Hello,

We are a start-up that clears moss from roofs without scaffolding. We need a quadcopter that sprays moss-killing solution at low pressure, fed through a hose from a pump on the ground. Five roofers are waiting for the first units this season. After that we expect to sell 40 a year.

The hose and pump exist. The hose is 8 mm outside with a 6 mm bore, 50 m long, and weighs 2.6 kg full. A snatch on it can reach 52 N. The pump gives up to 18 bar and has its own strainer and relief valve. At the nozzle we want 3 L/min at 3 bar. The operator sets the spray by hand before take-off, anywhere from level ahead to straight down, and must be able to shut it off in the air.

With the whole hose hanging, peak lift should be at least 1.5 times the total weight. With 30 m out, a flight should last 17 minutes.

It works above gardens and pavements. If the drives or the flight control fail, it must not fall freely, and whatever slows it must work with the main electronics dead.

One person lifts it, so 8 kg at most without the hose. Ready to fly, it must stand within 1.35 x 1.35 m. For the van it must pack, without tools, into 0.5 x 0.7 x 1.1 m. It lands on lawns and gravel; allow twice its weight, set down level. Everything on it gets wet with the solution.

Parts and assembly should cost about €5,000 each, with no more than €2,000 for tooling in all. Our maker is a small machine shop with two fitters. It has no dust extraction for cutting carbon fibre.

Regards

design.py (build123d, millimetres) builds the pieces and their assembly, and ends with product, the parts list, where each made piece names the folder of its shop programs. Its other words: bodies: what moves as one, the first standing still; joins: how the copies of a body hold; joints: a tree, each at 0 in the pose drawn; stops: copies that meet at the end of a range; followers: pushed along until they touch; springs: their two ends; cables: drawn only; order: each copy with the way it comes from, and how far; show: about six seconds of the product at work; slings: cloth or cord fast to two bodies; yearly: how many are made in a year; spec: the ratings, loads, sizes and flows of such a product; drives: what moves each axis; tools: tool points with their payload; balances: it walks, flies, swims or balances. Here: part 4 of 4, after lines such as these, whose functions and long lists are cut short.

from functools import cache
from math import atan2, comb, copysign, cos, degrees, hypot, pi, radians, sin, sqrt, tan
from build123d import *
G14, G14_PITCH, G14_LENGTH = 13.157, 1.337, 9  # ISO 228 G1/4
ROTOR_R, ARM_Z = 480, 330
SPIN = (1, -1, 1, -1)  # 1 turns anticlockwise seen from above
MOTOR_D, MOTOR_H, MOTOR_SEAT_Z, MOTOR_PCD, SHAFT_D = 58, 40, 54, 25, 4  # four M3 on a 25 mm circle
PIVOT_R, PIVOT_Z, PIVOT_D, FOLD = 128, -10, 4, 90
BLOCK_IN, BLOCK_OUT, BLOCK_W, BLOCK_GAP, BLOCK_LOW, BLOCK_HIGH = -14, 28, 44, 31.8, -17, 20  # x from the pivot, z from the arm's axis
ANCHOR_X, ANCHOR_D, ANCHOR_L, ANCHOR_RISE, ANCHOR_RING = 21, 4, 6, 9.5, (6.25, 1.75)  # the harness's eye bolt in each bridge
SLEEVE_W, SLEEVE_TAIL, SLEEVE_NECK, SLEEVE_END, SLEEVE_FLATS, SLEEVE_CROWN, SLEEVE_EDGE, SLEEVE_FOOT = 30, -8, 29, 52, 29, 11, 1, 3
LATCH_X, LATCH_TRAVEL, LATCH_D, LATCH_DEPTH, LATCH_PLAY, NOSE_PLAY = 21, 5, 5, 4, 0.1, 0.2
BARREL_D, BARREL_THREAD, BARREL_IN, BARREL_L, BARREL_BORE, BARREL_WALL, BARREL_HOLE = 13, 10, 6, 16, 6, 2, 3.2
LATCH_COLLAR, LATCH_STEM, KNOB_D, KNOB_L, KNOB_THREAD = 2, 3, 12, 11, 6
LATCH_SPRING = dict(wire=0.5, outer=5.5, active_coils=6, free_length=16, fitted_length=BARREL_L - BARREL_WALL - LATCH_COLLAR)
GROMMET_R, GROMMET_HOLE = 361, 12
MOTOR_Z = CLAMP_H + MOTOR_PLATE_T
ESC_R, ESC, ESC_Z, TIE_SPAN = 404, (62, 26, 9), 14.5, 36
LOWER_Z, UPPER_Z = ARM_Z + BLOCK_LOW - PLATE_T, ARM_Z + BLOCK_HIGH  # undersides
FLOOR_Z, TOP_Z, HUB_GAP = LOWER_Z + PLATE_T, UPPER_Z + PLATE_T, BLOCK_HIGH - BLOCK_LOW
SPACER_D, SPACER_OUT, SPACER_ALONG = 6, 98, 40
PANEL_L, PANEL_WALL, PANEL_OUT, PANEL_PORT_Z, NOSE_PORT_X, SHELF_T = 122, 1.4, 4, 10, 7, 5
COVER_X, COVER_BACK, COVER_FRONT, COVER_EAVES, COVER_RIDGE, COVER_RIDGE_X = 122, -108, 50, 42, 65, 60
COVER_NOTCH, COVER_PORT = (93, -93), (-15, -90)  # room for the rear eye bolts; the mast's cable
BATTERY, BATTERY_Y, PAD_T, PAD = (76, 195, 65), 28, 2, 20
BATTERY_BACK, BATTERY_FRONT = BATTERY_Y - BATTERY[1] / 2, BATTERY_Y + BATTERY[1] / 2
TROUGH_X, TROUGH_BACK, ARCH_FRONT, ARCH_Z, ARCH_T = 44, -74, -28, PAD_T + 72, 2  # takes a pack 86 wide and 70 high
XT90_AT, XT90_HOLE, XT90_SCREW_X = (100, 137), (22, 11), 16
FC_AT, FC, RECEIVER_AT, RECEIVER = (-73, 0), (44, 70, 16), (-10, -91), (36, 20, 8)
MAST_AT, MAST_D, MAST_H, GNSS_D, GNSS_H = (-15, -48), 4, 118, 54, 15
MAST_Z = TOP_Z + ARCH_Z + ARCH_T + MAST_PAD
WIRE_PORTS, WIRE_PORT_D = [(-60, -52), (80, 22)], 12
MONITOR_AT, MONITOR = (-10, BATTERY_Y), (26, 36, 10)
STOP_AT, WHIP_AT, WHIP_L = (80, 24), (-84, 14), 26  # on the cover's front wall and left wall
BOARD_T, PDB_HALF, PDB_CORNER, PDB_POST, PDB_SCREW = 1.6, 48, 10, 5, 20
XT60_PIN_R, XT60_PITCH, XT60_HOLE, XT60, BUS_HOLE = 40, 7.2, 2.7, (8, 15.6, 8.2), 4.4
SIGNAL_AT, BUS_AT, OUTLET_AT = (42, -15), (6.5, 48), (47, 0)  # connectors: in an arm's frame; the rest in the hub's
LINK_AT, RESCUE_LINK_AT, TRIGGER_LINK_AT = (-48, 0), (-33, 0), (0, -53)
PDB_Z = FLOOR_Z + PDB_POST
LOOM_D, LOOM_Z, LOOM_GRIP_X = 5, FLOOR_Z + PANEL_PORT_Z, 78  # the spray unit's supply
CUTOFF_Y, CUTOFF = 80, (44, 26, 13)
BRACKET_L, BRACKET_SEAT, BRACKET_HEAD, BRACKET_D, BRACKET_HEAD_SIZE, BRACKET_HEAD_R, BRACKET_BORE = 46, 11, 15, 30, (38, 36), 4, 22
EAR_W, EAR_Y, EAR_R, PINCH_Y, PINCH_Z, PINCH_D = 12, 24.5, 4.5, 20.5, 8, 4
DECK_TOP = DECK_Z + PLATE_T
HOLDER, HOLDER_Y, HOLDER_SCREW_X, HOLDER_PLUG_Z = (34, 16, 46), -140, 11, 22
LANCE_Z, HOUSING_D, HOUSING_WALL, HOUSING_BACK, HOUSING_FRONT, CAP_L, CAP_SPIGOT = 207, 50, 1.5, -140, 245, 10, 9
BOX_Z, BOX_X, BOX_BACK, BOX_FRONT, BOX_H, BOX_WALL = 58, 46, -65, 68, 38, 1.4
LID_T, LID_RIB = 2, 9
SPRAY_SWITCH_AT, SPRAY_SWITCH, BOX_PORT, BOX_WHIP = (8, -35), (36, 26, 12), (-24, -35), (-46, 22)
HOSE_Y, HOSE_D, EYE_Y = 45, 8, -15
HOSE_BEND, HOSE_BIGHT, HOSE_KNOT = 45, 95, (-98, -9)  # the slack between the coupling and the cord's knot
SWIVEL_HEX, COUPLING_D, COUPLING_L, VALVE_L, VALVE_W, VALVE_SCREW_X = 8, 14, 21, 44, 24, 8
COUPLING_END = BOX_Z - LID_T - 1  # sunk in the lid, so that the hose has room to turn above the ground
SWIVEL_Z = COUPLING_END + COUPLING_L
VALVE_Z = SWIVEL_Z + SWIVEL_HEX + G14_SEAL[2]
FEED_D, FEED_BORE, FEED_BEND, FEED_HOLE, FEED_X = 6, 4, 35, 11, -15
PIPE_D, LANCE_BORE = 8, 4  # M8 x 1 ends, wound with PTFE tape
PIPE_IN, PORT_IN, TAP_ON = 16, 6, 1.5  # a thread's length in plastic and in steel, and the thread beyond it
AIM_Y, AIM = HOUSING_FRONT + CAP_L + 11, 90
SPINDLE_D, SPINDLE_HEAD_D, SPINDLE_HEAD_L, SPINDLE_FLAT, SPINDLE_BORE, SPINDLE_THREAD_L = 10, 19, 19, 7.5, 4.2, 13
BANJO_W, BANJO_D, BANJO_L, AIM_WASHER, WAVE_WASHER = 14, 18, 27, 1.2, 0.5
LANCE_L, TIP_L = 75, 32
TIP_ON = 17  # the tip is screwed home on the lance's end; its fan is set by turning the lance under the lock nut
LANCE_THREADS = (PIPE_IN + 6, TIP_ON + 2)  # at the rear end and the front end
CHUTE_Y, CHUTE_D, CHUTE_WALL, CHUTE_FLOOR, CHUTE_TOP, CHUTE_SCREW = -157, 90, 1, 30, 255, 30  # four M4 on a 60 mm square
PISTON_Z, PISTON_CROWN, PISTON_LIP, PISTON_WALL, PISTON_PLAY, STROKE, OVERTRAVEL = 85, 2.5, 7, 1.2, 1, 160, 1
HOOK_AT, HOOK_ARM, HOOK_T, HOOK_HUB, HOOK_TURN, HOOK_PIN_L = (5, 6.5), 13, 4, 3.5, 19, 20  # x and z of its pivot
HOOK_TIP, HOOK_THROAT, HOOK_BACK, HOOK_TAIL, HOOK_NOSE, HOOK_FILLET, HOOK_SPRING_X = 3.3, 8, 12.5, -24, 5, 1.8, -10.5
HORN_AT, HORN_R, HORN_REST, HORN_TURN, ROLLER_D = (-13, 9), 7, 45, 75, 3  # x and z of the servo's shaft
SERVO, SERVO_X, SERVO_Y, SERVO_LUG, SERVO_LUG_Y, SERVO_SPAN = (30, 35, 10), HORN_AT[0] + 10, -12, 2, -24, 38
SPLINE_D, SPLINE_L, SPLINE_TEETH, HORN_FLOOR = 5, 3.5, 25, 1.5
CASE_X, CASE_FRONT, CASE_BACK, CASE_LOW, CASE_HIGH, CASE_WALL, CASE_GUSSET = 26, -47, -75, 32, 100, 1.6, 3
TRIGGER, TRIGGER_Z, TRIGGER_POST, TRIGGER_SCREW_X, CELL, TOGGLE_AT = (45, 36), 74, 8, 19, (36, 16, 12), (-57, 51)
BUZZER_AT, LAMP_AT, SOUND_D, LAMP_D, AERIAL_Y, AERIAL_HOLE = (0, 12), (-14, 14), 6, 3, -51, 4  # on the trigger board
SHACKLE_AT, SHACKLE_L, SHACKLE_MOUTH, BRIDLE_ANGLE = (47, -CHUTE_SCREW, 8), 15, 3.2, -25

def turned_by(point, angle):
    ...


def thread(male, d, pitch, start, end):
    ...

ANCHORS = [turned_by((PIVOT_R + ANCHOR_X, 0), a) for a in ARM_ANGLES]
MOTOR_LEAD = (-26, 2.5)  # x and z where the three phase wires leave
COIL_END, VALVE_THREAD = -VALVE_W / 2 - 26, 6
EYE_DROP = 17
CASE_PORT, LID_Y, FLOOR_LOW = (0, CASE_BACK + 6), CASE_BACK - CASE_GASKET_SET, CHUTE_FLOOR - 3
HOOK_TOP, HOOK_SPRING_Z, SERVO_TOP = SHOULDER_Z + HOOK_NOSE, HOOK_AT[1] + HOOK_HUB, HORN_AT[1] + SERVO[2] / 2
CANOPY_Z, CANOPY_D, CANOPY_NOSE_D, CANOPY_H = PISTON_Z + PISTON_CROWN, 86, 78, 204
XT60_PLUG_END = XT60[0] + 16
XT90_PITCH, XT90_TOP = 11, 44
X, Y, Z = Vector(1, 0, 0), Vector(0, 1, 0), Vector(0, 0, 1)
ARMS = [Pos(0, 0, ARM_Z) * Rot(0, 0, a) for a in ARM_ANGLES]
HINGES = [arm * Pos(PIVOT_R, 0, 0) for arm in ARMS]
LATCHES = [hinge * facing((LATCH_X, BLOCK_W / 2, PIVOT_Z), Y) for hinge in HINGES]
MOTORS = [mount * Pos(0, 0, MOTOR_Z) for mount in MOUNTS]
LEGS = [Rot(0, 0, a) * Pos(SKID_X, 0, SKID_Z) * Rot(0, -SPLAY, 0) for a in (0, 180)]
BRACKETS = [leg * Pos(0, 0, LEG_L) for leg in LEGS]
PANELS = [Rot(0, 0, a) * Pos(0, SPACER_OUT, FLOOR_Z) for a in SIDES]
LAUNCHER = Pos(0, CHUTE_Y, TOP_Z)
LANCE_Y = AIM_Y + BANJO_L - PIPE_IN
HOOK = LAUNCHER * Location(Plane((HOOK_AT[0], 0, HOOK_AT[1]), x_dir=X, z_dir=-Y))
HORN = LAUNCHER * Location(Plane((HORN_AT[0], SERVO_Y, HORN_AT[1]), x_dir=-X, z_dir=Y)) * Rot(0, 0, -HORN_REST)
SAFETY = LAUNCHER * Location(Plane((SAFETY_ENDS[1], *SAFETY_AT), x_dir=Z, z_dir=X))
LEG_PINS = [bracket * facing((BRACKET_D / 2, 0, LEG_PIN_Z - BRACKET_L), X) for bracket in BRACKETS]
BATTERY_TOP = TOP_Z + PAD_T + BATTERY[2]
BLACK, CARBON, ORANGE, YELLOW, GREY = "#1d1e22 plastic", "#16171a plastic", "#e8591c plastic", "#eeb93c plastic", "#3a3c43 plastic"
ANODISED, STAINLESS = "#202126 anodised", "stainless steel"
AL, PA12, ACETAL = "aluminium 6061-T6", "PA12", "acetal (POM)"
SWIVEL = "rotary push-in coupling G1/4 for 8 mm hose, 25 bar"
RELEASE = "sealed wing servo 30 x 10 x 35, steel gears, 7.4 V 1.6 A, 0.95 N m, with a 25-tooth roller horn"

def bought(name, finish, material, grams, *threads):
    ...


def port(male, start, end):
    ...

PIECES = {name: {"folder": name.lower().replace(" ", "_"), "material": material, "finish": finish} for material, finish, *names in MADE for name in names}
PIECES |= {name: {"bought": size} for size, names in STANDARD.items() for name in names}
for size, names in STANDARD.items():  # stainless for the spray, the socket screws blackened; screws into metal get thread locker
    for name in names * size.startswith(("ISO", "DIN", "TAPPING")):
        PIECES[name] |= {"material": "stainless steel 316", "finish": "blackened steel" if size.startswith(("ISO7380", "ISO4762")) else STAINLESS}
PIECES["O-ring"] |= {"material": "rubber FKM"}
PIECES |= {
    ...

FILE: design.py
    "Cord grip": bought("self-adhesive cord grip for 5 mm cable", BLACK, "PA6", 1),
    "Harness eye": bought("eye bolt M4 x 6, stainless", STAINLESS, "stainless steel 316", 5, thread(True, ANCHOR_D, 0.7, (0, 0, 0), (0, 0, -ANCHOR_L))),
    "Leg pinch screw": bought("knurled thumb screw DIN 464 M4 x 12, stainless", "blackened steel", "stainless steel 316", 8, thread(True, PINCH_D, 0.7, (0, 0, 0), (0, 0, -EAR_W))),
    "Leg pin": bought("ball-lock pin 5 x 30, stainless", "blackened steel", "stainless steel 316", 10),
    "Safety pin": bought("detent pin 3 x 50 with pull ring, stainless", STAINLESS, "stainless steel 316", 4),
    "Piston tether": bought("braided nylon cord 2.5 mm, 1.4 kN, knotted", "white plastic", "fabric", 1.2),
    "Board post": bought("nylon spacer 3.2 x 6 x 5", "white plastic", "PA6", 0.1),
    "Aim washer": bought("washer ISO 7093 M5, stainless", STAINLESS, "stainless steel 316", 1.5),
    "Arm socket": bought("XT60PW-F board socket 60 A", YELLOW, "PA6", 4),
    "Arm power plug": bought("XT60 plug 60 A", YELLOW, "PA6", 4),
    "Spray socket": bought("XT60 cable socket 60 A", YELLOW, "PA6", 4),
    "Spray plug": bought("XT60 plug for the spray lead", YELLOW, "PA6", 4),
    "Battery socket": bought("XT90E panel socket 90 A, 150 A peak, potted at the back", YELLOW, "PA6", 10),
    "Battery plug": bought("XT90-S anti-spark plug 90 A, 150 A peak", YELLOW, "PA6", 10),
    "Battery": bought("lithium-polymer flight battery 6S 22.2 V 16 Ah 15C with balance lead and thermistor", "#222329 plastic", "PVC", 1900),
    "Battery strap": bought("hook-and-loop battery strap 16 x 350", BLACK, "fabric", 5),
    "Cell monitor": bought("six-cell voltage and temperature monitor with alarm", "white plastic", "ABS", 9),
    "Cut-off switch": bought("potted solid-state battery protection switch with electronic fuse and current sensor, 30 V 200 A", GREY, AL, 30),
    "Flight controller": bought("flight controller with inertial sensors and barometer, 5 V 2.5 W", GREY, "ABS", 35),
    "Satellite receiver": bought("sealed GNSS receiver with compass, 5 V 0.5 W", BLACK, "ABS", 30),
    "Receiver mast": bought("carbon mast 4 x 118 with foot and top plate", CARBON, "carbon fibre", 9),
    "Radio receiver": bought("2.4 GHz control and telemetry receiver, 5 V 0.5 W", GREY, "ABS", 8),
    "Whip antenna": bought("bulkhead whip antenna 2.4 GHz", BLACK, "TPU", 3, thread(True, 6, 0.75, (0, 0, 0), (0, 0, -7))),
    "Spray switch": bought("potted radio-controlled switch 24 V 2 A with flyback diode", GREY, "ABS", 12),
    "Trigger receiver": bought("868 MHz receiver for flight termination, 3.3 V 0.13 W", GREY, "ABS", 2),
    "Trigger battery": bought("lithium-polymer battery 2S 7.4 V 0.25 Ah with protection, balancer and thermistor", "#3c64b4 plastic", "PVC", 15),
    "Hose eye": bought("eye bolt M6, stainless", STAINLESS, "stainless steel 316", 25, thread(True, 6, 1, (0, 0, 0), (0, 0, 14))),
    "Swivel body": bought(SWIVEL, STAINLESS, "stainless steel 316", 20, port(True, SWIVEL_HEX, SWIVEL_HEX + G14_LENGTH)),
    "Hose coupling": bought(SWIVEL, STAINLESS, "stainless steel 316", 16),
    "Spray valve": bought("solenoid valve G1/4, normally closed, damped to shut in 1 s, 22.2 V 5 W (wide-range coil, 18 to 28 volts), 25 bar, FKM seals", BLACK, "PPS-GF40", 85,
                          port(False, 0, G14_LENGTH), port(False, VALVE_L, VALVE_L - G14_LENGTH),
                          *[thread(False, 3, 0.5, (x, VALVE_W / 2, VALVE_L / 2), (x, VALVE_W / 2 - VALVE_THREAD, VALVE_L / 2)) for x in (-VALVE_SCREW_X, VALVE_SCREW_X)]),
    "Port seal": bought("bonded seal G1/4, stainless with FKM lip", STAINLESS, "stainless steel 316", 2),
    "Plug seal": bought("bonded seal M5, stainless with FKM lip", STAINLESS, "stainless steel 316", 0.3),
    "Valve fitting": bought("push-in fitting G1/4 for 6 mm tube, 25 bar", STAINLESS, "stainless steel 316", 18, port(True, 0, -G14_LENGTH)),
    "Nose fitting": bought("push-in fitting M8 x 1 for 6 mm tube, with FKM face seal, 25 bar", STAINLESS, "stainless steel 316", 9, thread(True, PIPE_D, 1, (0, 0, 0), (0, 0, -PORT_IN))),
    "Feed tube": bought("polyamide pressure tube 6 x 4, 27 bar", BLACK, PA12, 4) | {"flexible": True},
    "Nozzle tip": bought("flat-fan nozzle 110-08 with filter and anti-drip valve, 3 L/min at 3 bar", GREY, "PP", 4, thread(False, PIPE_D, 1, (0, 0, 0), (0, 0, TIP_ON))),
    "Canopy pack": bought("packed ripstop parachute 2.8 m2 with lines and wrap", ORANGE, "fabric", 170),
    "Release servo": bought(RELEASE, ANODISED, AL, 27),
    "Servo output": bought(RELEASE, STAINLESS, "steel", 1, thread(False, 3, 0.5, (0, 0, SPLINE_L), (0, 0, SPLINE_L - 6))),
    "Servo horn": bought(RELEASE, ANODISED, AL, 1),
    "Shackle bow": bought("dee shackle 4 mm", STAINLESS, "stainless steel 316", 5, thread(False, 4, 0.7, (0, -2.3, 0), (0, -6.3, 0))),
    "Shackle pin": bought("screw pin of a 4 mm shackle", STAINLESS, "stainless steel 316", 2, thread(True, 4, 0.7, (0, -2.3, 0), (0, -6.3, 0))),
    "Stop button": bought("latching stop button, sealed, 24 V 1 A", "#b81c14 plastic", "PA6", 3, thread(True, 6, 0.75, (0, 0, -3), (0, 0, 4))),
    "Arming switch": bought("locking toggle switch (its lever is pulled to move), sealed, 30 V 6 A", STAINLESS, "PA6", 4, thread(True, 6, 0.75, (0, 0, -3), (0, 0, 5))),
}
PLANNED_THREADS = {
    "Hinge block": [thread(False, BARREL_THREAD, 1, (LATCH_X, BLOCK_W / 2, PIVOT_Z), (LATCH_X, BLOCK_GAP / 2, PIVOT_Z))],
    "Latch barrel": [thread(True, BARREL_THREAD, 1, (0, 0, -BARREL_IN), (0, 0, -1.5))],
    "Latch pin": [thread(True, LATCH_STEM, 0.5, (0, 0, BARREL_L - 1), (0, 0, BARREL_L + KNOB_THREAD - 1))],
    "Latch knob": [thread(False, LATCH_STEM, 0.5, (0, 0, 0), (0, 0, KNOB_THREAD))],
    "Aim spindle": [thread(False, PIPE_D, 1, (0, -SPINDLE_FLAT, FEED_X), (0, PORT_IN + TAP_ON - SPINDLE_FLAT, FEED_X))],
    "Banjo": [thread(False, PIPE_D, 1, (0, BANJO_L, 0), (0, BANJO_L - PIPE_IN - TAP_ON, 0))],
    "Lance": [thread(True, PIPE_D, 1, (0, 0, 0), (0, 0, LANCE_THREADS[0])), thread(True, PIPE_D, 1, (0, 0, LANCE_L), (0, 0, LANCE_L - LANCE_THREADS[1]))],
}
for name, threads in PLANNED_THREADS.items():
    PIECES[name]["threads"] = threads
PIECES["Launcher label"]["flexible"] = True


def copies(name, first, last=None):
    return [f"{name}-{k}" for k in range(first, (last or first) + 1)]


def share(name, i, count=1):
    """The copies that belong to arm or leg i, counted from 1."""
    return copies(name, (i - 1) * count + 1, i * count)


def point(place, *at):
    return [round(v, 3) for v in (place * Pos(*at)).position]


def way(place, *along):
    return [round(v, 5) for v in (place * Pos(*along)).position - place.position]


FOUR, LEG_NAMES, WORLD = (1, 2, 3, 4), ("right leg", "left leg"), Location()


def motor_fixed(i):
    return share("Motor base", i) + share("Motor stator", i) + share("Motor winding", i) + share("Motor bearing outer ring", i, 2)


def motor_turning(i):
    return share("Motor bell", i) + share("Motor flux ring", i) + share("Motor magnets", i) + share("Motor shaft", i) + share("Motor bearing inner ring", i, 2)


def propeller(i):
    return [f"{'Anticlockwise' if SPIN[i - 1] > 0 else 'Clockwise'} propeller-{(i + 1) // 2}"]


ARM_SET = {"Root sleeve": 1, "Pivot bush": 2, "Arm tube": 1, "Arm bolt": 1, "Arm nut": 1, "Arm grommet": 1, "Arm plug": 1, "Mount clamp": 2, "Motor plate": 1, "Mount dowel": 1,
           "Mount pinch screw": 2, "Mount screw": 2, "Motor screw": 4, "Controller saddle": 1, "Speed controller": 1, "Cable tie": 2}
LEG_SET = {"Leg strut": 1, "Skid tee": 1, "Tee bolt": 1, "Tee nut": 1, "Skid screw": 1, "Skid": 1, "Skid cap": 2}
BODIES = {
    "frame": ["Lower plate-1"],
    **{f"arm {i}": [c for name, count in ARM_SET.items() for c in share(name, i, count)] + motor_fixed(i) for i in FOUR},
    **{f"rotor {i}": motor_turning(i) + propeller(i) + share("Spinner", i) + share("Propeller screw", i, 2) for i in FOUR},
    **{f"latch {i}": share("Latch pin", i) + share("Latch knob", i) for i in FOUR},
    **{leg: [c for name, count in LEG_SET.items() for c in share(name, i, count)] for i, leg in enumerate(LEG_NAMES, 1)},
    "lance": ["Banjo-1", "Lance-1", "Lance nut-1", "Nozzle tip-1"],
    "coupling": ["Hose coupling-1"],
    **{f"{leg} pin": share("Leg pin", i) for i, leg in enumerate(LEG_NAMES, 1)},
    "horn": ["Servo output-1", "Servo horn-1", "Horn screw-1"],
    "hook": ["Release hook-1"],
    "safety pin": ["Safety pin-1"],
    "piston": ["Piston-1", "Release stem-1", "Stem nut-1", "Canopy pack-1"],
    "cap": ["Launcher cap-1", "Cap grip-1"],
}


def joined(how, these, to):
    return [[c, to, how] for c in these]


PADS = ["Lower plate-1", "Upper plate-1", "Upper plate-1", "Receiver mast-1", "Upper plate-1", "Valve box-1", "Battery-1"]
PADDED = ["Cut-off switch-1", "Flight controller-1", "Flight controller-1", "Satellite receiver-1", "Radio receiver-1", "Spray switch-1", "Cell monitor-1"]
CLIPPED = {"Nose panel-1": 0, "Side panel-1": 1, "Loom panel-1": 3}
JOINS = [
    *[j for i in FOUR for j in (
        *joined("press", share("Pivot bush", i, 2), f"Root sleeve-{i}"), [f"Arm tube-{i}", f"Root sleeve-{i}", "glue"],
        *joined("snap", share("Pivot clip", i, 2), f"Pivot pin-{i}"), [f"Arm plug-{i}", f"Arm tube-{i}", "press"], [f"Arm grommet-{i}", f"Arm tube-{i}", "snap"],
        *joined("clamp", share("Mount clamp", i, 2), f"Arm tube-{i}"), [f"Mount dowel-{i}", f"Mount clamp-{2 * i - 1}", "press"], [f"Controller saddle-{i}", f"Arm tube-{i}", "glue"],
        *joined("tie", share("Cable tie", i, 2), f"Arm tube-{i}"), *joined("tie", share("Cable tie", i, 2), f"Speed controller-{i}"),
        [f"Arm socket-{i}", "Distribution board-1", "solder"], [f"Arm power plug-{i}", f"Arm socket-{i}", "press"],  # plugs hold by their sprung contacts
        [f"Rail clamp-{i}", f"Rail-{(i + 1) // 2}", "clamp"], [f"Rail bush-{i}", f"Rail hanger-{i}", "press"], [f"Skid cap-{i}", f"Skid-{(i + 1) // 2}", "press"])],
    *[j for i in (1, 2) for j in ([f"Leg strut-{i}", f"Skid tee-{i}", "glue"], [f"Skid-{i}", f"Skid tee-{i}", "glue"],
                                  [f"Battery strap-{i}", "Battery-1", "tie"])],  # the strap closes by hook and loop
    *[[panel, f"Hub spacer-{2 * side + n}", "snap"] for panel, side in CLIPPED.items() for n in (1, 2)],
    *[[f"Panel grommet-{k}", f"{name} panel-1", "snap"] for k, name in enumerate(("Nose", "Nose", "Tail", "Loom"), 1)], ["Cover grommet-1", "Splash cover-1", "snap"],
    *joined("snap", copies("Plate grommet", 1, 3), "Upper plate-1"), ["Box grommet-1", "Valve box-1", "snap"],
    *[[f"Foam pad-{k}", other, "glue"] for pair in (PADS, PADDED) for k, other in enumerate(pair, 1)],
    ["Cord grip-1", "Lower plate-1", "glue"], ["Battery pad-1", "Upper plate-1", "glue"], ["Cover gasket-1", "Upper plate-1", "glue"], ["Battery plug-1", "Battery socket-1", "press"],
    ["Spray socket-1", "Plug holder-1", "glue"], ["Spray plug-1", "Spray socket-1", "press"],
    ["Tail cap-1", "Lance housing-1", "glue"], *joined("clamp", [*copies("Housing band", 1, 2), "Valve box-1"], "Lance housing-1"),
    ["Aim spindle-1", "Nose cap-1", "glue"], ["Feed tube-1", "Valve fitting-1", "press"], ["Feed tube-1", "Nose fitting-1", "press"],  # their collets grip it
    # The knurled inserts are melted in
    *joined("press", copies("Insert", 1, 2), "Housing band-1"), *joined("press", copies("Insert", 3, 4), "Housing band-2"),
    *joined("press", copies("Insert", 5, 8) + copies("Insert", 11, 16), "Valve box-1"), *joined("press", copies("Insert", 9, 10), "Plug holder-1"),
    *joined("press", copies("Launcher insert", 1, 4), "Launcher base-1"), *joined("press", copies("Insert", 17, 18), "Splash cover-1"),
    ["Launcher tube-1", "Launcher base-1", "glue"], *joined("snap", ["Shackle pin-1", "Aerial grommet-1"], "Launcher base-1"),
    *joined("glue", ["Case gasket-1", "Vent membrane-1", "Light pipe-1"], "Trigger lid-1"),
    *joined("glue", ["Trigger receiver-1", "Trigger battery-1"], "Launcher base-1"),  # on hook-and-loop tape, so that they come out
    ["Launcher label-1", "Launcher tube-1", "glue"], ["Cap grip-1", "Launcher cap-1", "glue"],
    *[[tether, end, "tie"] for tether in copies("Piston tether", 1, 2) for end in ("Launcher base-1", "Piston-1")], ["Canopy pack-1", "Piston-1", "rests"],
]

LEG_DRAW, PIN_DRAW = 300, 55  # the skids cross the planes in which the arms fold, so the legs come off first, without tools
JOINTS = [
    *[{"name": f"fold {i}", "type": "hinge", "on": "frame", "moves": f"arm {i}", "at": point(p, 0, 0, PIVOT_Z), "axis": way(p, 0, 1, 0), "range": [0, FOLD], "lifted": True,
       "after": {f"latch {i}": LATCH_TRAVEL, f"{LEG_NAMES[i in (2, 3)]} pin": PIN_DRAW, LEG_NAMES[i in (2, 3)]: LEG_DRAW}, "holds_by": [f"Latch pin-{i}", f"Root sleeve-{i}"]} for i, p in enumerate(HINGES, 1)],
    *[{"name": f"rotor {i}", "type": "hinge", "on": f"arm {i}", "moves": f"rotor {i}", "at": point(p, 0, 0, MOTOR_SEAT_Z), "axis": [0, 0, 1]} for i, p in enumerate(MOTORS, 1)],
    *[{"name": f"latch {i}", "type": "slide", "on": "frame", "moves": f"latch {i}", "at": point(p, 0, 0, 0), "axis": way(p, 0, 0, 1), "range": [0, LATCH_TRAVEL]} for i, p in enumerate(LATCHES, 1)],
    *[{"name": leg, "type": "slide", "on": "frame", "moves": leg, "at": point(p, 0, 0, -BRACKET_SEAT), "axis": way(p, 0, 0, -1), "range": [0, LEG_DRAW], "comes_out": True, "lifted": True,
       "after": {f"{leg} pin": PIN_DRAW}, "holds_by": [f"Leg bracket-{i}", f"Leg strut-{i}"]} for i, (leg, p) in enumerate(zip(LEG_NAMES, BRACKETS), 1)],
    *[{"name": name, "type": "slide", "on": "frame", "moves": name, "at": point(p, 0, 0, 0), "axis": way(p, 0, 0, 1), "range": [0, PIN_DRAW], "comes_out": True}
      for name, p in zip(("right leg pin", "left leg pin", "safety pin"), (*LEG_PINS, SAFETY))],
    {"name": "aim", "type": "hinge", "on": "frame", "moves": "lance", "at": [0, AIM_Y, LANCE_Z], "axis": [-1, 0, 0], "range": [0, AIM], "holds_by": ["Aim washer-1", "Banjo-1"]},
    {"name": "hose swivel", "type": "hinge", "on": "frame", "moves": "coupling", "at": [0, HOSE_Y, SWIVEL_Z], "axis": [0, 0, 1]},
    {"name": "release", "type": "hinge", "on": "frame", "moves": "horn", "at": point(HORN, 0, 0, 0), "axis": [0, 1, 0], "range": [0, HORN_TURN]},
    {"name": "hook", "type": "hinge", "on": "frame", "moves": "hook", "at": point(HOOK, 0, 0, 0), "axis": [0, 1, 0], "range": [0, HOOK_TURN]},
    {"name": "cap", "type": "slide", "on": "frame", "moves": "cap", "at": point(LAUNCHER, 0, 0, CHUTE_TOP), "axis": [0, 0, 1], "range": [0, 2 * STROKE], "loose": True},
    {"name": "piston", "type": "slide", "on": "frame", "moves": "piston", "at": point(LAUNCHER, 0, 0, PISTON_Z), "axis": [0, 0, 1], "range": [-OVERTRAVEL, STROKE],
     "after": {"safety pin": PIN_DRAW, "release": HORN_TURN}, "holds_by": ["Release hook-1", "Release stem-1"]},
]
STOPS = [
    *[{"joint": f"{joint} {i}", "at": at, "between": [f"{a}-{i}", b if b[-1].isdigit() else f"{b}-{i}"]} for i in FOUR for joint, at, a, b in (
        ("fold", 0, "Root sleeve", "Hinge block"), ("fold", FOLD, "Root sleeve", "Lower plate-1"),
        ("latch", 0, "Latch knob", "Latch barrel"), ("latch", LATCH_TRAVEL, "Latch pin", "Latch barrel"))],
    *[{"joint": leg, "at": 0, "between": [f"Leg strut-{i}", f"Leg bracket-{i}"]} for i, leg in enumerate(LEG_NAMES, 1)],
    *[{"joint": "aim", "at": at, "between": ["Banjo-1", "Nose cap-1"]} for at in (0, AIM)],
    *[{"joint": f"{leg} pin", "at": 0, "between": [f"Leg pin-{i}", f"Leg bracket-{i}"]} for i, leg in enumerate(LEG_NAMES, 1)],
    {"joint": "safety pin", "at": 0, "between": ["Safety pin-1", "Launcher base-1"]},
    *[{"joint": "hook", "at": at, "between": ["Release hook-1", "Launcher base-1"]} for at in (0, HOOK_TURN)],
    {"joint": "piston", "at": -OVERTRAVEL, "between": ["Piston-1", "Launcher base-1"]},
]


def cable(d, finish, *corners, place=WORLD, radius=0):
    """A cable along straight runs with rounded corners. A name among the corners is the body that carries the ones after it."""
    body, path = "frame", []
    for corner in corners:
        if isinstance(corner, str):
            body = corner
        else:
            path.append((body, (place * Pos(*corner)).position))
    ways = [(b - a).normalized() for (_, a), (_, b) in zip(path, path[1:])]
    radius, through = radius or 3.15 * d, [(*path[0], ways[0])]
    for (body, at), before, after in zip(path[1:], ways, ways[1:]):
        half = radians(before.get_angle(after)) / 2
        reach = radius * tan(half)
        if half > 0.01:
            through.append((body, at - before * reach, before))
        if half > 0.4:
            through.append((body, at + (after - before).normalized() * radius * (1 / cos(half) - 1), (before + after).normalized()))
        through.append((body, at + after * reach, after))
    through.append((*path[-1], ways[-1]))
    return {"d": d, "finish": finish, "through": [[body, [round(v, 2) for v in at], [round(v, 4) for v in along]] for body, at, along in through]}


RED_WIRE, BLACK_WIRE, THIN_WIRE, CORD = "#7c1616 rubber", "black rubber", "#55585e rubber", "#2a2b2e rubber"
PDB_TOP, CUTOFF_TOP, MODULE_Z, PORT_Z = PDB_Z + BOARD_T, FLOOR_Z + PAD_T + CUTOFF[2], TOP_Z + PAD_T, FLOOR_Z + PANEL_PORT_Z
FC_BACK, TRIGGER_FACE = FC_AT[1] - FC[1] / 2, CASE_FRONT - TRIGGER_POST - BOARD_T
PLUG_TURN_Z, PLUG_TURN_Y = PDB_TOP + 27, TRIGGER_FACE - 14  # leads turn here, clear of the 21 mm sealed plugs and of the trigger's 8 mm plugs
TRIGGER_PLUGS, TRIGGER_PLUG_Z = {"arming": -18.2, "cut-off": -11.2, "link": -2.2, "servo": 7.8, "cell": 16.8}, -13.5  # on the trigger board
PLUG_PITCH, RECEIVER_PITCH, RECEIVER_Z = 2, 3.6, 4


def arm_cables(i):
    """Supply and signal from the board, through a slack bow and the sleeve, to the controller; three phases on to the motor."""
    arm, place, plug, low = f"arm {i}", ARMS[i - 1], XT60_PIN_R + XT60_PLUG_END, PDB_TOP + XT60[2] / 2 - ARM_Z
    mouth, inlet, outlet = PIVOT_R + SLEEVE_TAIL, ESC_R - ESC[0] / 2, ESC_R + ESC[0] / 2
    return [
        *[cable(3.2, colour, (plug, s * XT60_PITCH / 2, low), (plug + 7, s * XT60_PITCH / 2, low), (88, 42 + s, 2 * s), (mouth - 10, s * 2, 5), arm, (mouth + 1, s * 1.8, 5),
                (GROMMET_R - 60, s * 1.8, 5), (GROMMET_R - 2, s * 1.8, 1), (GROMMET_R + 2.8, s * 1.8, 19), (inlet, s * 1.8, 19), place=place) for s, colour in ((1, RED_WIRE), (-1, BLACK_WIRE))],
        cable(1.6, THIN_WIRE, (*SIGNAL_AT, PDB_TOP - ARM_Z), (*SIGNAL_AT, PLUG_TURN_Z - ARM_Z), (plug + 7, -4, PLUG_TURN_Z - ARM_Z), (88, 36, 8), (mouth - 10, 0, 8), arm, (mouth + 1, 0, 8), (GROMMET_R - 60, 0, 8),
              (GROMMET_R - 4.5, 0, 4), (GROMMET_R + 0.5, 0, 22), (inlet, 0, 22), place=place),
        *[cable(2.5, BLACK_WIRE, arm, (outlet, y, MOTOR_Z + MOTOR_LEAD[1]), (ROTOR_R + MOTOR_LEAD[0], y, MOTOR_Z + MOTOR_LEAD[1]), place=place) for y in (-4, 0, 4)],
    ]


def battery_cables(s, colour):
    """Pack to plug, socket to cut-off switch, switch to board; s = 1 is plus."""
    pin, y = XT90_AT[0] - s * XT90_PITCH / 2, XT90_AT[1]
    return [
        cable(5, colour, (24 + 4 * s, 117, BATTERY_TOP), (24 + 4 * s, 117, 464 - 3 * s), (pin, y, 464 - 3 * s), (pin, y, TOP_Z + XT90_TOP), radius=37 - 4 * s),
        cable(5, colour, (pin, y, UPPER_Z), (pin, y, 332.5 + 1.5 * s), (48, y - 2 - 4 * s, 332), (NOSE_PORT_X * s, y - 3 - 6 * s, PORT_Z), (NOSE_PORT_X * s, CUTOFF_Y + CUTOFF[1] / 2, PORT_Z)),
        cable(5, colour, (s * BUS_AT[0], CUTOFF_Y - CUTOFF[1] / 2, PDB_TOP + 2.6), (s * BUS_AT[0], BUS_AT[1], PDB_TOP + 2.6)),
    ]


def pair(d, apart, *corners):
    """A red and a black lead side by side."""
    return [cable(d, colour, *[tuple(Vector(c) + apart * s / 2) for c in corners]) for s, colour in ((1, RED_WIRE), (-1, BLACK_WIRE))]


def trigger_lead(d, colour, plug, pin, *corners):
    x, z = TRIGGER_PLUGS[plug] + pin * PLUG_PITCH, TRIGGER_Z + TRIGGER_PLUG_Z
    return cable(d, colour, (x, TRIGGER_FACE, z), (x, PLUG_TURN_Y, z), *corners, place=LAUNCHER)


def into_hub(x, z):
    """Corners from the trigger's case, down through the hood and the tongue, and in through the tail panel."""
    y, low = CASE_PORT[1] + 1 + z, PORT_Z - TOP_Z + z
    return (x, y, CASE_LOW + 10), (x, y, CASE_LOW - 4), (x, y + 2.5, 8), (x, y + 2.5, low), (x, -SPACER_OUT + 12 - CHUTE_Y, low)


def on_roof(x, y):
    return (x, y, TOP_Z + COVER_EAVES + (COVER_X - abs(x)) * (COVER_RIDGE - COVER_EAVES) / (COVER_X - COVER_RIDGE_X) + 2)


def harness_line(eye, lane, *run):
    """From an eye bolt over the cover to the shackle; tear-away tape holds it down. The left lines cross behind the mast and its cable, so that they lift clear of both."""
    top, ridge = TOP_Z + ARCH_Z + ARCH_T + 2, TOP_Z + COVER_RIDGE + 2
    across = (ARCH_FRONT - 3 if eye[0] > 0 else COVER_PORT[1] - 9) - 3.5 * (eye[1] < 0)
    over_arch = [(TROUGH_X + 6, across, top + 0.5), (lane, across, top), (lane, TROUGH_BACK - 6, top)]
    behind_mast = [(-TROUGH_X - 3 - 8 * (eye[1] < 0), across, ridge), (lane + 20, across, ridge)]
    x, y, z = SHACKLE_AT[0], CHUTE_Y + SHACKLE_AT[1], TOP_Z + SHACKLE_AT[2] + SHACKLE_L - 3.5
    return cable(3, CORD, (*eye, TOP_Z + ANCHOR_RISE + ANCHOR_RING[0]), *run, *(over_arch if eye[0] > 0 else behind_mast),
                 (lane + 40, COVER_BACK - 4, top - 6), (lane + 68, CHUTE_Y, z + 8), (lane + 68, y, z), (x - 2, y, z))


# Rails: 22.2 V from the pack, 136 A peak, by 10 AWG through the XT90 and the cut-off switch (200 A) to the distribution board.
#   The switch's electronic fuse guards the pack against a short, and its current sensor reports to the flight controller, which corrects the compass by it.
#   The monitor on the balance lead warns of a low or hot cell.
#   From the board: 22.2 V, 34 A peak, by XT60 and 14 AWG to each 40 A speed controller, and three phase wires to its motor;
#   22.2 V, fused 2 A, by the loom and the yellow plug to the spray switch, which works the valve (0.2 A);
#   5 V, 2 A, from its regulator by the eight-core link to the flight controller, which feeds the satellite and radio receivers;
#   8.3 V, 0.5 A, from a second regulator by the four-core link to the trigger board, where it keeps the trigger's own pack charged through a diode and a resistor.
#   The flight controller's link brings four throttle signals back, and each goes on by a thin lead to its speed controller. The motors have no brakes or encoders.
#   7.4 V, 1.7 A peak, from the trigger's own pack through a 3 A fuse and the arming switch to the trigger board, which drives the release servo and a buzzer.
#   The trigger fires on its own accelerometer and barometer, on DEPLOY from the flight controller, or on its own radio.
#   It gives READY only while it is armed and its pack is good; without READY the flight controller won't start the motors.
#   The READY line also enables the 8.3 V regulator, so the pack is measured with the charge off, and is charged only while the trigger watches it.
#   Stop: the button on the cover or the trigger board opens the cut-off switch, and all four drives lose their supply.
#   A cable of several cores is drawn as one lead or as a pair
CABLES = [
    *[c for i in FOUR for c in arm_cables(i)], *battery_cables(1, RED_WIRE), *battery_cables(-1, BLACK_WIRE),
    cable(4, BLACK_WIRE, (MONITOR_AT[0], 117, BATTERY_TOP), (MONITOR_AT[0], 117, 474), (MONITOR_AT[0], 72, 474), (MONITOR_AT[0], 72, 427), (MONITOR_AT[0], MONITOR_AT[1] + MONITOR[1] / 2, 427), radius=21),
    *[cable(1.8, colour, (x, y, z), (x, y, PLUG_TURN_Z), (min(x, -44), -24, PLUG_TURN_Z - 4), (WIRE_PORTS[0][0] + k, WIRE_PORTS[0][1], 339), (WIRE_PORTS[0][0] + k, WIRE_PORTS[0][1], 362),
            (WIRE_PORTS[0][0] + k, FC_BACK, 362))
      for k, colour, (x, y, z) in ((-3, RED_WIRE, (LINK_AT[0] - 2, LINK_AT[1], PDB_TOP)), (-1, BLACK_WIRE, (LINK_AT[0] + 2, LINK_AT[1], PDB_TOP)),
                                   (1, THIN_WIRE, (*RESCUE_LINK_AT, PDB_TOP)), (3, THIN_WIRE, (-18, CUTOFF_Y, CUTOFF_TOP)))],
    *pair(1.6, Z * 1.8, (RECEIVER_AT[0] - RECEIVER[0] / 2, RECEIVER_AT[1], MODULE_Z + 4), (-74, RECEIVER_AT[1], MODULE_Z + 4), (-74, FC_BACK, MODULE_Z + 4)),
    cable(1.8, BLACK_WIRE, (RECEIVER_AT[0] - RECEIVER[0] / 2, WHIP_AT[0], MODULE_Z + 7), (-95, WHIP_AT[0], TOP_Z + WHIP_AT[1]), (7 - COVER_X, WHIP_AT[0], TOP_Z + WHIP_AT[1])),
    *pair(2, X * 2.2, *[(MAST_AT[0], MAST_AT[1] - back, MAST_Z + z) for back, z in ((17, MAST_H + PAD_T), (17, MAST_H - 6), (3.2, MAST_H - 22), (3.2, 26), (18, 6))],
          (*COVER_PORT, MAST_Z + 6), (*COVER_PORT, 385), (-70, -84, 378), (-84, -60, 367), (-84, FC_BACK, 367)),
    *pair(1.4, X * 3, (STOP_AT[0], COVER_FRONT - 19, TOP_Z + STOP_AT[1]), (*WIRE_PORTS[1], TOP_Z + STOP_AT[1]), (*WIRE_PORTS[1], 342), (14, CUTOFF_Y, 342), (14, CUTOFF_Y, CUTOFF_TOP)),
    cable(LOOM_D, BLACK_WIRE, (OUTLET_AT[0] + 12, 0, LOOM_Z), (148, 0, LOOM_Z), (148, 25, 200), (68, 27, 274), (0, 27, 272), (0, -100, DECK_TOP + HOLDER_PLUG_Z), (0, HOLDER_Y, DECK_TOP + HOLDER_PLUG_Z), radius=20),
    cable(4, BLACK_WIRE, (0, HOLDER_Y - XT60_PLUG_END, DECK_TOP + HOLDER_PLUG_Z), (0, -178, DECK_TOP + HOLDER_PLUG_Z), (-44, -178, 250), (-44, -140, 180), (*BOX_PORT, 135), (*BOX_PORT, 81.5),
          (SPRAY_SWITCH_AT[0] - SPRAY_SWITCH[0] / 2, BOX_PORT[1], 81.5)),
    *pair(1.6, X * 2, (6, SPRAY_SWITCH_AT[1] + SPRAY_SWITCH[1] / 2, 84), (6, 14, 84), (6, 14, VALVE_Z + VALVE_L / 2 - 14)),
    cable(1.8, BLACK_WIRE, (SPRAY_SWITCH_AT[0] - SPRAY_SWITCH[0] / 2, -45, 84), (-30, BOX_WHIP[0], BOX_Z + BOX_WHIP[1]), (7 - BOX_X, BOX_WHIP[0], BOX_Z + BOX_WHIP[1])),
    *[trigger_lead(1.1, colour, "cell", s, (13 + 2 * s, PLUG_TURN_Y, CASE_LOW + 8), (13 + 2 * s, CASE_FRONT - CELL[1], CASE_LOW + 8)) for s, colour in ((-1, BLACK_WIRE), (0, THIN_WIRE), (1, RED_WIRE))],
    *[trigger_lead(1.1, colour, "servo", s, (1.6 + 1.2 * s, CASE_PORT[1] - 1, CASE_LOW + 10), (1.6 + 1.2 * s, CASE_PORT[1] - 1, CASE_LOW - 4), (5 + 1.2 * s, CASE_PORT[1], HORN_AT[1]),
                   (5 + 1.2 * s, SERVO_Y - SERVO[1], HORN_AT[1])) for s, colour in ((-1, BLACK_WIRE), (0, RED_WIRE), (1, THIN_WIRE))],
    *[trigger_lead(1.1, RED_WIRE, "arming", s / 2, (-10.5 + s, PLUG_TURN_Y, TOGGLE_AT[1]), (-10.5 + s, TOGGLE_AT[0] - 5, TOGGLE_AT[1])) for s in (-1, 1)],
    trigger_lead(1.6, THIN_WIRE, "cut-off", 0, *into_hub(-1.4, -0.6), (-14, -62 - CHUTE_Y, -10), (-14, CUTOFF_Y - CHUTE_Y, -10), (-14, CUTOFF_Y - CHUTE_Y, CUTOFF_TOP - TOP_Z)),
    *[trigger_lead(1.3, colour, "link", s + 0.5, *into_hub(0.7 * s + 0.2, 1), (s, -70 - CHUTE_Y, PLUG_TURN_Z - TOP_Z), *[(s, TRIGGER_LINK_AT[1] - CHUTE_Y, z - TOP_Z) for z in (PLUG_TURN_Z, PDB_TOP)])
      for s, colour in ((-1, RED_WIRE), (1, BLACK_WIRE))],
    *[cable(1, colour, (s * RECEIVER_PITCH, CASE_FRONT - 4, TRIGGER_Z + RECEIVER_Z), (s * RECEIVER_PITCH, CASE_FRONT - TRIGGER_POST, TRIGGER_Z + RECEIVER_Z), place=LAUNCHER)
      for s, colour in ((-1, THIN_WIRE), (0, RED_WIRE), (1, BLACK_WIRE))],
    cable(1, BLACK_WIRE, (0, CASE_FRONT - 2, TRIGGER_Z + 9), (0, AERIAL_Y, CASE_HIGH - 8), (0, AERIAL_Y, CASE_HIGH + 35), place=LAUNCHER),  # the receiver's wire aerial
    # The bridle leaves by the cap's notch and ends on the shackle. Four equal lines of 450 mm join that to the hinge blocks,
    # so that under the canopy the shackle stands 420 mm over the middle of the hub, and the aircraft comes down on its skids
    cable(3, CORD, (CANOPY_NOSE_D / 2, 0, CHUTE_TOP + 4), (49, 0, CHUTE_TOP + 4), (49, 0, CHUTE_TOP - 15), (47, 0, CHUTE_TOP - 45), (47, 0, 50),
          (*turned_by((SHACKLE_AT[0] - 3, SHACKLE_AT[1] + 2), -BRIDLE_ANGLE), SHACKLE_AT[2] + SHACKLE_L - 3), place=LAUNCHER * Rot(0, 0, BRIDLE_ANGLE)),
    harness_line(ANCHORS[0], 13, on_roof(108, 58), on_roof(108, 20), on_roof(70, -20)),
    harness_line(ANCHORS[1], 9.5, on_roof(-84, 56), on_roof(-66, -18)),
    harness_line(ANCHORS[2], 6, on_roof(-106, -100), on_roof(-110, -20), on_roof(-76, -22)),
    harness_line(ANCHORS[3], 16.5, on_roof(106, -100), on_roof(116, -16), on_roof(68, -34)),
    # The hose hangs to the ground pump in flight, which has the strainer and the relief valve; a cord to the eye takes its pull.
    # The cord is 165 mm long, and is tied on 230 mm from the coupling: the hose above the knot hangs slack, and lies in a bight on the ground
    cable(HOSE_D, "#c9ced6 plastic", "coupling", (0, HOSE_Y, COUPLING_END + 12), "frame", (0, HOSE_Y, HOSE_D / 2), (0, HOSE_Y - HOSE_BIGHT, HOSE_D / 2),
          (-HOSE_BIGHT, HOSE_Y - HOSE_BIGHT, HOSE_D / 2), (-135, 365, HOSE_D / 2), (-290, 640, HOSE_D / 2), radius=HOSE_BEND),
    cable(2, CORD, (0, EYE_Y, BOX_Z - LID_T - EYE_DROP - 7), (0, EYE_Y + 12, BOX_Z - LID_T - EYE_DROP - 7), (-HOSE_BIGHT / 2, HOSE_Y + 5, 2), (*HOSE_KNOT, HOSE_D + 1)),
]


def put(what, along=None, travel=20, place=WORLD):
    step = {"put": [what] if isinstance(what, str) else what}
    return step if along is None else step | {"from": way(place, *along), "travel": travel}


def group(name, *steps):
    return {"group": name, "steps": list(steps)}


def laid(what, how):
    return put(what) | {"in_place": how}


def arm_steps(i):
    p, clamps = ARMS[i - 1], share("Mount clamp", i, 2)
    return [
        group(f"drive {i}", put(share("Motor plate", i)), put(motor_fixed(i) + motor_turning(i), Z), put(share("Motor screw", i, 4), -Z)),
        group(f"latch {i}", put(share("Latch barrel", i)), put(share("Latch spring", i), -Y, 30, p), put(share("Latch pin", i), -Y, 40, p), put(share("Latch knob", i), Y, 15, p)),
        group(f"arm {i}", put(share("Root sleeve", i)), put(f"Pivot bush-{2 * i - 1}", -Y, 10, p), put(f"Pivot bush-{2 * i}", Y, 10, p), put(share("Arm tube", i), X, 50, p),
              put(share("Arm bolt", i), Y, 45, p), put(share("Arm nut", i), -Y, 10, p), put(share("Arm grommet", i), Z, 10), put(clamps[0], X, 90, p), put(clamps[1], X, 15, p),
              put(share("Mount dowel", i), Z, 10), put(share("Arm plug", i), X, 15, p), put(f"@drive {i}", Z), put(share("Mount screw", i, 2) + share("Mount pinch screw", i, 2), Z, 50),
              put(share("Controller saddle", i), Z), put(share("Speed controller", i), Z), laid(share("Cable tie", i, 2), "tied"),
              put(share("Hinge block", i), Z, 40), put(share("Pivot pin", i), Y, 55, p), put(share("Pivot clip", i, 2), Z, 10), put(f"@latch {i}", Y, 20, p)),
        put(f"@arm {i}", Z, 40), put(copies("Lower plate screw", 4 * i + 5, 4 * i + 8), -Z), put(share("Arm power plug", i), X, 12, p),
    ]


def leg_steps(i):
    p = LEGS[i - 1]
    return [
        group(f"leg {i}", put(share("Skid tee", i)), put(share("Skid", i), Y, 250, p), put(share("Skid screw", i), -Z, 10, p), put(share("Leg strut", i), Z, 45, p),
              put(share("Tee bolt", i), X, 45, p), put(share("Tee nut", i), -X, 10, p), put(f"Skid cap-{2 * i - 1}", -Y, 25, p), put(f"Skid cap-{2 * i}", Y, 25, p)),
        put(f"@leg {i}", -Z, 45, p), put(share("Leg pin", i), X, 40, p), put(share("Leg pinch screw", i), X, 15, p),
    ]


PACK_TILT = 3
ORDER = [
    put("Lower plate-1"), put(copies("Leg bracket", 1, 2) + copies("Rail hanger", 1, 4), -Z), put(copies("Bracket screw", 1, 16), Z),
    put(["Rail bush-1", "Rail bush-3"], Y, 12), put(["Rail bush-2", "Rail bush-4"], -Y, 12),
    put(copies("Hub spacer", 1, 8), Z), put(copies("Lower plate screw", 1, 8), -Z), put(copies("Board post", 1, 4), Z),
    group("power board", put("Distribution board-1"), put(copies("Arm socket", 1, 4), Z)), put("@power board", Z, 50),
    put(copies("Board screw", 1, 4), Z), put(copies("Board nut", 1, 4), -Z), put(["Foam pad-1", "Cord grip-1"], Z), put("Cut-off switch-1", Z),
    *[step for i in FOUR for step in arm_steps(i)],
    group("tail", put("Tail panel-1"), put("Panel grommet-3", -Y, 10)), put("@tail", Z, 45),
    group("top", put("Upper plate-1"), put(copies("Plate grommet", 1, 3), Z, 10), put(["Battery socket-1", "Battery stop-1"], Z),
          put(copies("Socket screw", 1, 2) + copies("Stop screw", 1, 2), Z), put(copies("Socket nut", 1, 2) + copies("Stop nut", 1, 2), -Z)),

    put("@top", Z, 30), put(copies("Upper plate screw", 1, 20) + copies("Harness eye", 1, 4), Z), *[put(panel, Y, 20, PANELS[side]) for panel, side in CLIPPED.items()],
    put(copies("Panel grommet", 1, 2), Y, 10), put("Panel grommet-4", X, 10),

    # The launcher is finished with its spring free. It is cocked last, with a rod in the piston's well; the hook snaps over the stem, and the safety pin goes in.
    group("plunger", put("Piston-1"), put("Release stem-1", -Z), put("Stem nut-1", Z, 60)),
    group("release", put(["Release servo-1", "Servo output-1", "Servo horn-1"]), put("Horn screw-1", Y, 10)),
    group("trigger lid", put("Trigger lid-1"), put(["Case gasket-1", "Vent membrane-1"], Y, 10), put("Light pipe-1", -Y, 25)),
    group("launcher", put("Launcher base-1"), put(copies("Launcher insert", 1, 4), -Z), put("Latch spring-5", -Z, 25), put("Release hook-1", -Z, 30), put("Hook pin-1", -Y, 25),
          put("@release", -Z, 20), put(copies("Servo screw", 1, 2), -Z), put("Launcher tube-1", Z, 90), laid("Launcher label-1", "wound"),
          put("Aerial grommet-1", Z, 10), put("Arming switch-1", X, 19), put("Switch nut-2", -X), put("Trigger receiver-1", -Y, 35), put("Trigger battery-1", -Y, 35), put("Trigger board-1", -Y, 30),
          put(copies("Trigger screw", 1, 2), -Y, 30), put("@trigger lid", -Y, 25), put(copies("Case screw", 1, 4), -Y),
          put("Launcher spring-1", Z, 240), put("@plunger", Z, 260), laid(copies("Piston tether", 1, 2), "threaded"), put("Safety pin-1", X, PIN_DRAW),
          group("shackle", put("Shackle bow-1"), put("Shackle pin-1", Y, 16)), put("@shackle", Z, 10)),
    put("@launcher", Z, 30), put(copies("Launcher screw", 1, 4), -Z), put("Release hood-1", -Y, 35), put(copies("Hood screw", 1, 2), -Z),

    group("spindle", put("Aim spindle-1"), put("Plug seal-1", -X), put("Spindle plug-1", -X), put("O-ring-1", X, 30), put("O-ring-2", X, 30)),
    group("nose", put("Nose cap-1"), put("@spindle", -X, 50), put("Nose fitting-1", -Y, 35)),
    group("valve", put("Spray valve-1"), put("Port seal-1", -Z), put(["Swivel body-1", "Hose coupling-1"], -Z), put("Port seal-2", Z), put("Valve fitting-1", Z)),
    group("lance", put("Lance-1"), put("Lance nut-1", -Y, 25), put("Banjo-1", -Y, 25), put("Nozzle tip-1", Y, 25)),
    group("lid", put("Box lid-1"), put("Hose eye-1", -Z), put("Eye washer-1", Z), put("Eye nut-1", Z), put("@valve", Z, 65), put(copies("Valve screw", 1, 2), Y)),
    group("spray unit", put("Valve box-1"), put(copies("Insert", 5, 8), Z), put(copies("Insert", 11, 16), -Z), put("Box grommet-1", Z),
          put("Whip antenna-2", -X), put("Antenna nut-2", X, 10), put("Foam pad-6", -Z, 45), put("Spray switch-1", -Z, 45),
          put("Lance housing-1", Y, 260), put("@nose", Y, 30), put("Nose screw-1", -Z), put("Tail cap-1", -Y),
          put("Housing band-2", -Y, 130), put("Housing band-1", -Y, 60), put(copies("Insert", 1, 4), Z), put(copies("Band screw", 1, 4), Z), put(copies("Band nut", 1, 4), -Z, 10),
          put("@lance", X, 40), put("Aim washer-1", X), put("Aim wave washer-1", X), put("Aim nut-1", X),
          put("@lid", -Z, 100), put(copies("Lid screw", 1, 6), -Z), laid("Feed tube-1", "threaded"),
          put("Valve hatch-1", -Y), put(copies("Hatch screw", 1, 4), -Y),
          group("deck", put("Plug holder-1"), put(copies("Insert", 9, 10), -Z), put("Spray socket-1", -Y), put("Deck-1", -Z), put(copies("Deck screw", 9, 10), -Z)),
          put("@deck", Z), put(copies("Deck screw", 1, 8), Z), put("Spray plug-1", -Y, 12)),
    put(copies("Rail", 1, 2), Y, 230), put(["Rail clamp-1", "Rail clamp-3"], Y, 80), put(["Rail clamp-2", "Rail clamp-4"], -Y, 80),
    put("@spray unit", -Z, 70), put(copies("Rail clamp screw", 1, 4), -Z, 35), put(copies("Rail clamp nut", 1, 4), Z, 10),
    *leg_steps(1), *leg_steps(2),

    put(["Foam pad-2", "Foam pad-3", "Foam pad-5", "Battery pad-1", "Cover gasket-1"], Z), put(["Flight controller-1", "Radio receiver-1"], Z),
    group("cover", put("Splash cover-1"), put("Stop button-1", -Y, 15), put("Switch nut-1", Y), put("Whip antenna-1", -X), put("Antenna nut-1", X, 10),
          put(["Cover grommet-1", *copies("Insert", 17, 18)], Z, 10)),
    put("@cover", Z, 70), put(copies("Cover screw", 1, 4), Z, 70),
    put("Receiver mast-1", Z), put(copies("Mast screw", 1, 2), Z), put("Foam pad-4", Z), put("Satellite receiver-1", Z),
    put("Canopy pack-1", Z, 180), group("cap", put("Launcher cap-1"), laid("Cap grip-1", "wound")), put("@cap", Z, 50),
    put("Battery-1") | {"turn": {"at": [0, BATTERY_BACK, TOP_Z + PAD_T], "axis": [1, 0, 0], "angle": PACK_TILT}, "path": [[0, *turned_by((50, 0), PACK_TILT)], [0, 0, 90]]},
    laid(copies("Battery strap", 1, 2), "tied"), put("Foam pad-7", Z), put("Cell monitor-1", Z), put("Battery plug-1", Z),
    *[step for i in FOUR for step in (put(propeller(i), Z), put(share("Spinner", i), Z), put(share("Propeller screw", i, 2), Z, 40))],
]


def all_four(joint, value):
    return {f"{joint} {i}": value for i in FOUR}


def rotors(turns):
    return {f"rotor {i}": 360 * turns * SPIN[i - 1] for i in FOUR}


product = {
    "name": "Hose-fed roof spraying quadcopter",
    "yearly": 40,
    "pieces": PIECES,
    "bodies": BODIES,
    "joins": JOINS,
    "joints": JOINTS,
    "stops": STOPS,
    "springs": [
        *[{"copy": f"Latch spring-{i}", "from": [f"latch {i}", point(p, 0, 0, LATCH_COLLAR)], "to": ["frame", point(p, 0, 0, BARREL_L - BARREL_WALL)]} for i, p in enumerate(LATCHES, 1)],
        {"copy": "Latch spring-5", "from": ["hook", point(LAUNCHER, HOOK_SPRING_X, 0, HOOK_SPRING_Z)], "to": ["frame", point(LAUNCHER, HOOK_SPRING_X, 0, HOOK_SPRING_Z + LATCH_SPRING["fitted_length"])]},
        {"copy": "Launcher spring-1", "from": ["frame", point(LAUNCHER, 0, 0, CHUTE_FLOOR)], "to": ["piston", point(LAUNCHER, 0, 0, PISTON_Z)]},
    ],
    "followers": [{"joint": "hook", "between": ["Release hook-1", "Servo horn-1"], "toward": -1}],
    "slings": [[tether, "frame", "piston"] for tether in copies("Piston tether", 1, 2)],
    "drives": [
        *[{"joint": f"rotor {i}", "by": [f"Motor stator-{i}", f"Motor bell-{i}"], "rated": 0.6, "peak": 0.96, "speed": 5900 * 6} for i in FOUR],  # 42 N each at 700 W
        # Freeing the hook takes 0.15 N m greased, 0.34 dry, and 0.6 at a friction of 0.6.
        {"joint": "release", "by": ["Release servo-1", "Servo output-1"], "rated": 0.32, "peak": 0.95, "speed": 500},
    ],
    "tools": [{"on": "Hose eye-1", "at": [0, EYE_Y, BOX_Z - LID_T - EYE_DROP], "payload_kg": 2.6}],  # 50 m of filled hose
    "balances": True,
    "cables": CABLES,
    "order": ORDER,
    "show": [
        {"move": all_four("latch", LATCH_TRAVEL), "seconds": 0.3},
        {"move": all_four("fold", 30), "seconds": 0.7},
        {"move": all_four("fold", 0), "seconds": 0.7},
        {"move": all_four("latch", 0) | {"aim": 60}, "seconds": 0.7},
        {"move": rotors(1), "seconds": 0.8},
        {"move": rotors(5) | {"hose swivel": 90}, "seconds": 1.6, "steady": True},
        {"move": rotors(9) | {"hose swivel": 0}, "seconds": 1.6, "steady": True},
    ],
    "spec": {
        "grams": 6800,
        "volts": 22.2, "watts": 1000, "run_hours": 0.28,  # hovering with 30 m of hose
        "flows": [{"of": "water", "bar": 3, "in": [0, HOSE_Y, COUPLING_END + 3], "out": [0, LANCE_Y + LANCE_L - TIP_ON + TIP_L - 3, LANCE_Z], "bore": 1.8}],
        "loads": [{"on": "Hose eye-1", "newtons": 52, "way": [0, 0, -1]}, *[{"on": f"Motor base-{i}", "newtons": 42, "way": [0, 0, 1]} for i in FOUR],
                  *[{"on": f"Harness eye-{i}", "newtons": 250, "way": way(p, -0.33, 0, 0.94)} for i, p in enumerate(ARMS, 1)],  # the canopy's 500 N opening shock on any two lines
                  *[{"in": copy, "bar": 22} for copy in ("Aim spindle-1", "Banjo-1")]],  # the pump's full 18 bar, and the surge of the damped valve
    },
}
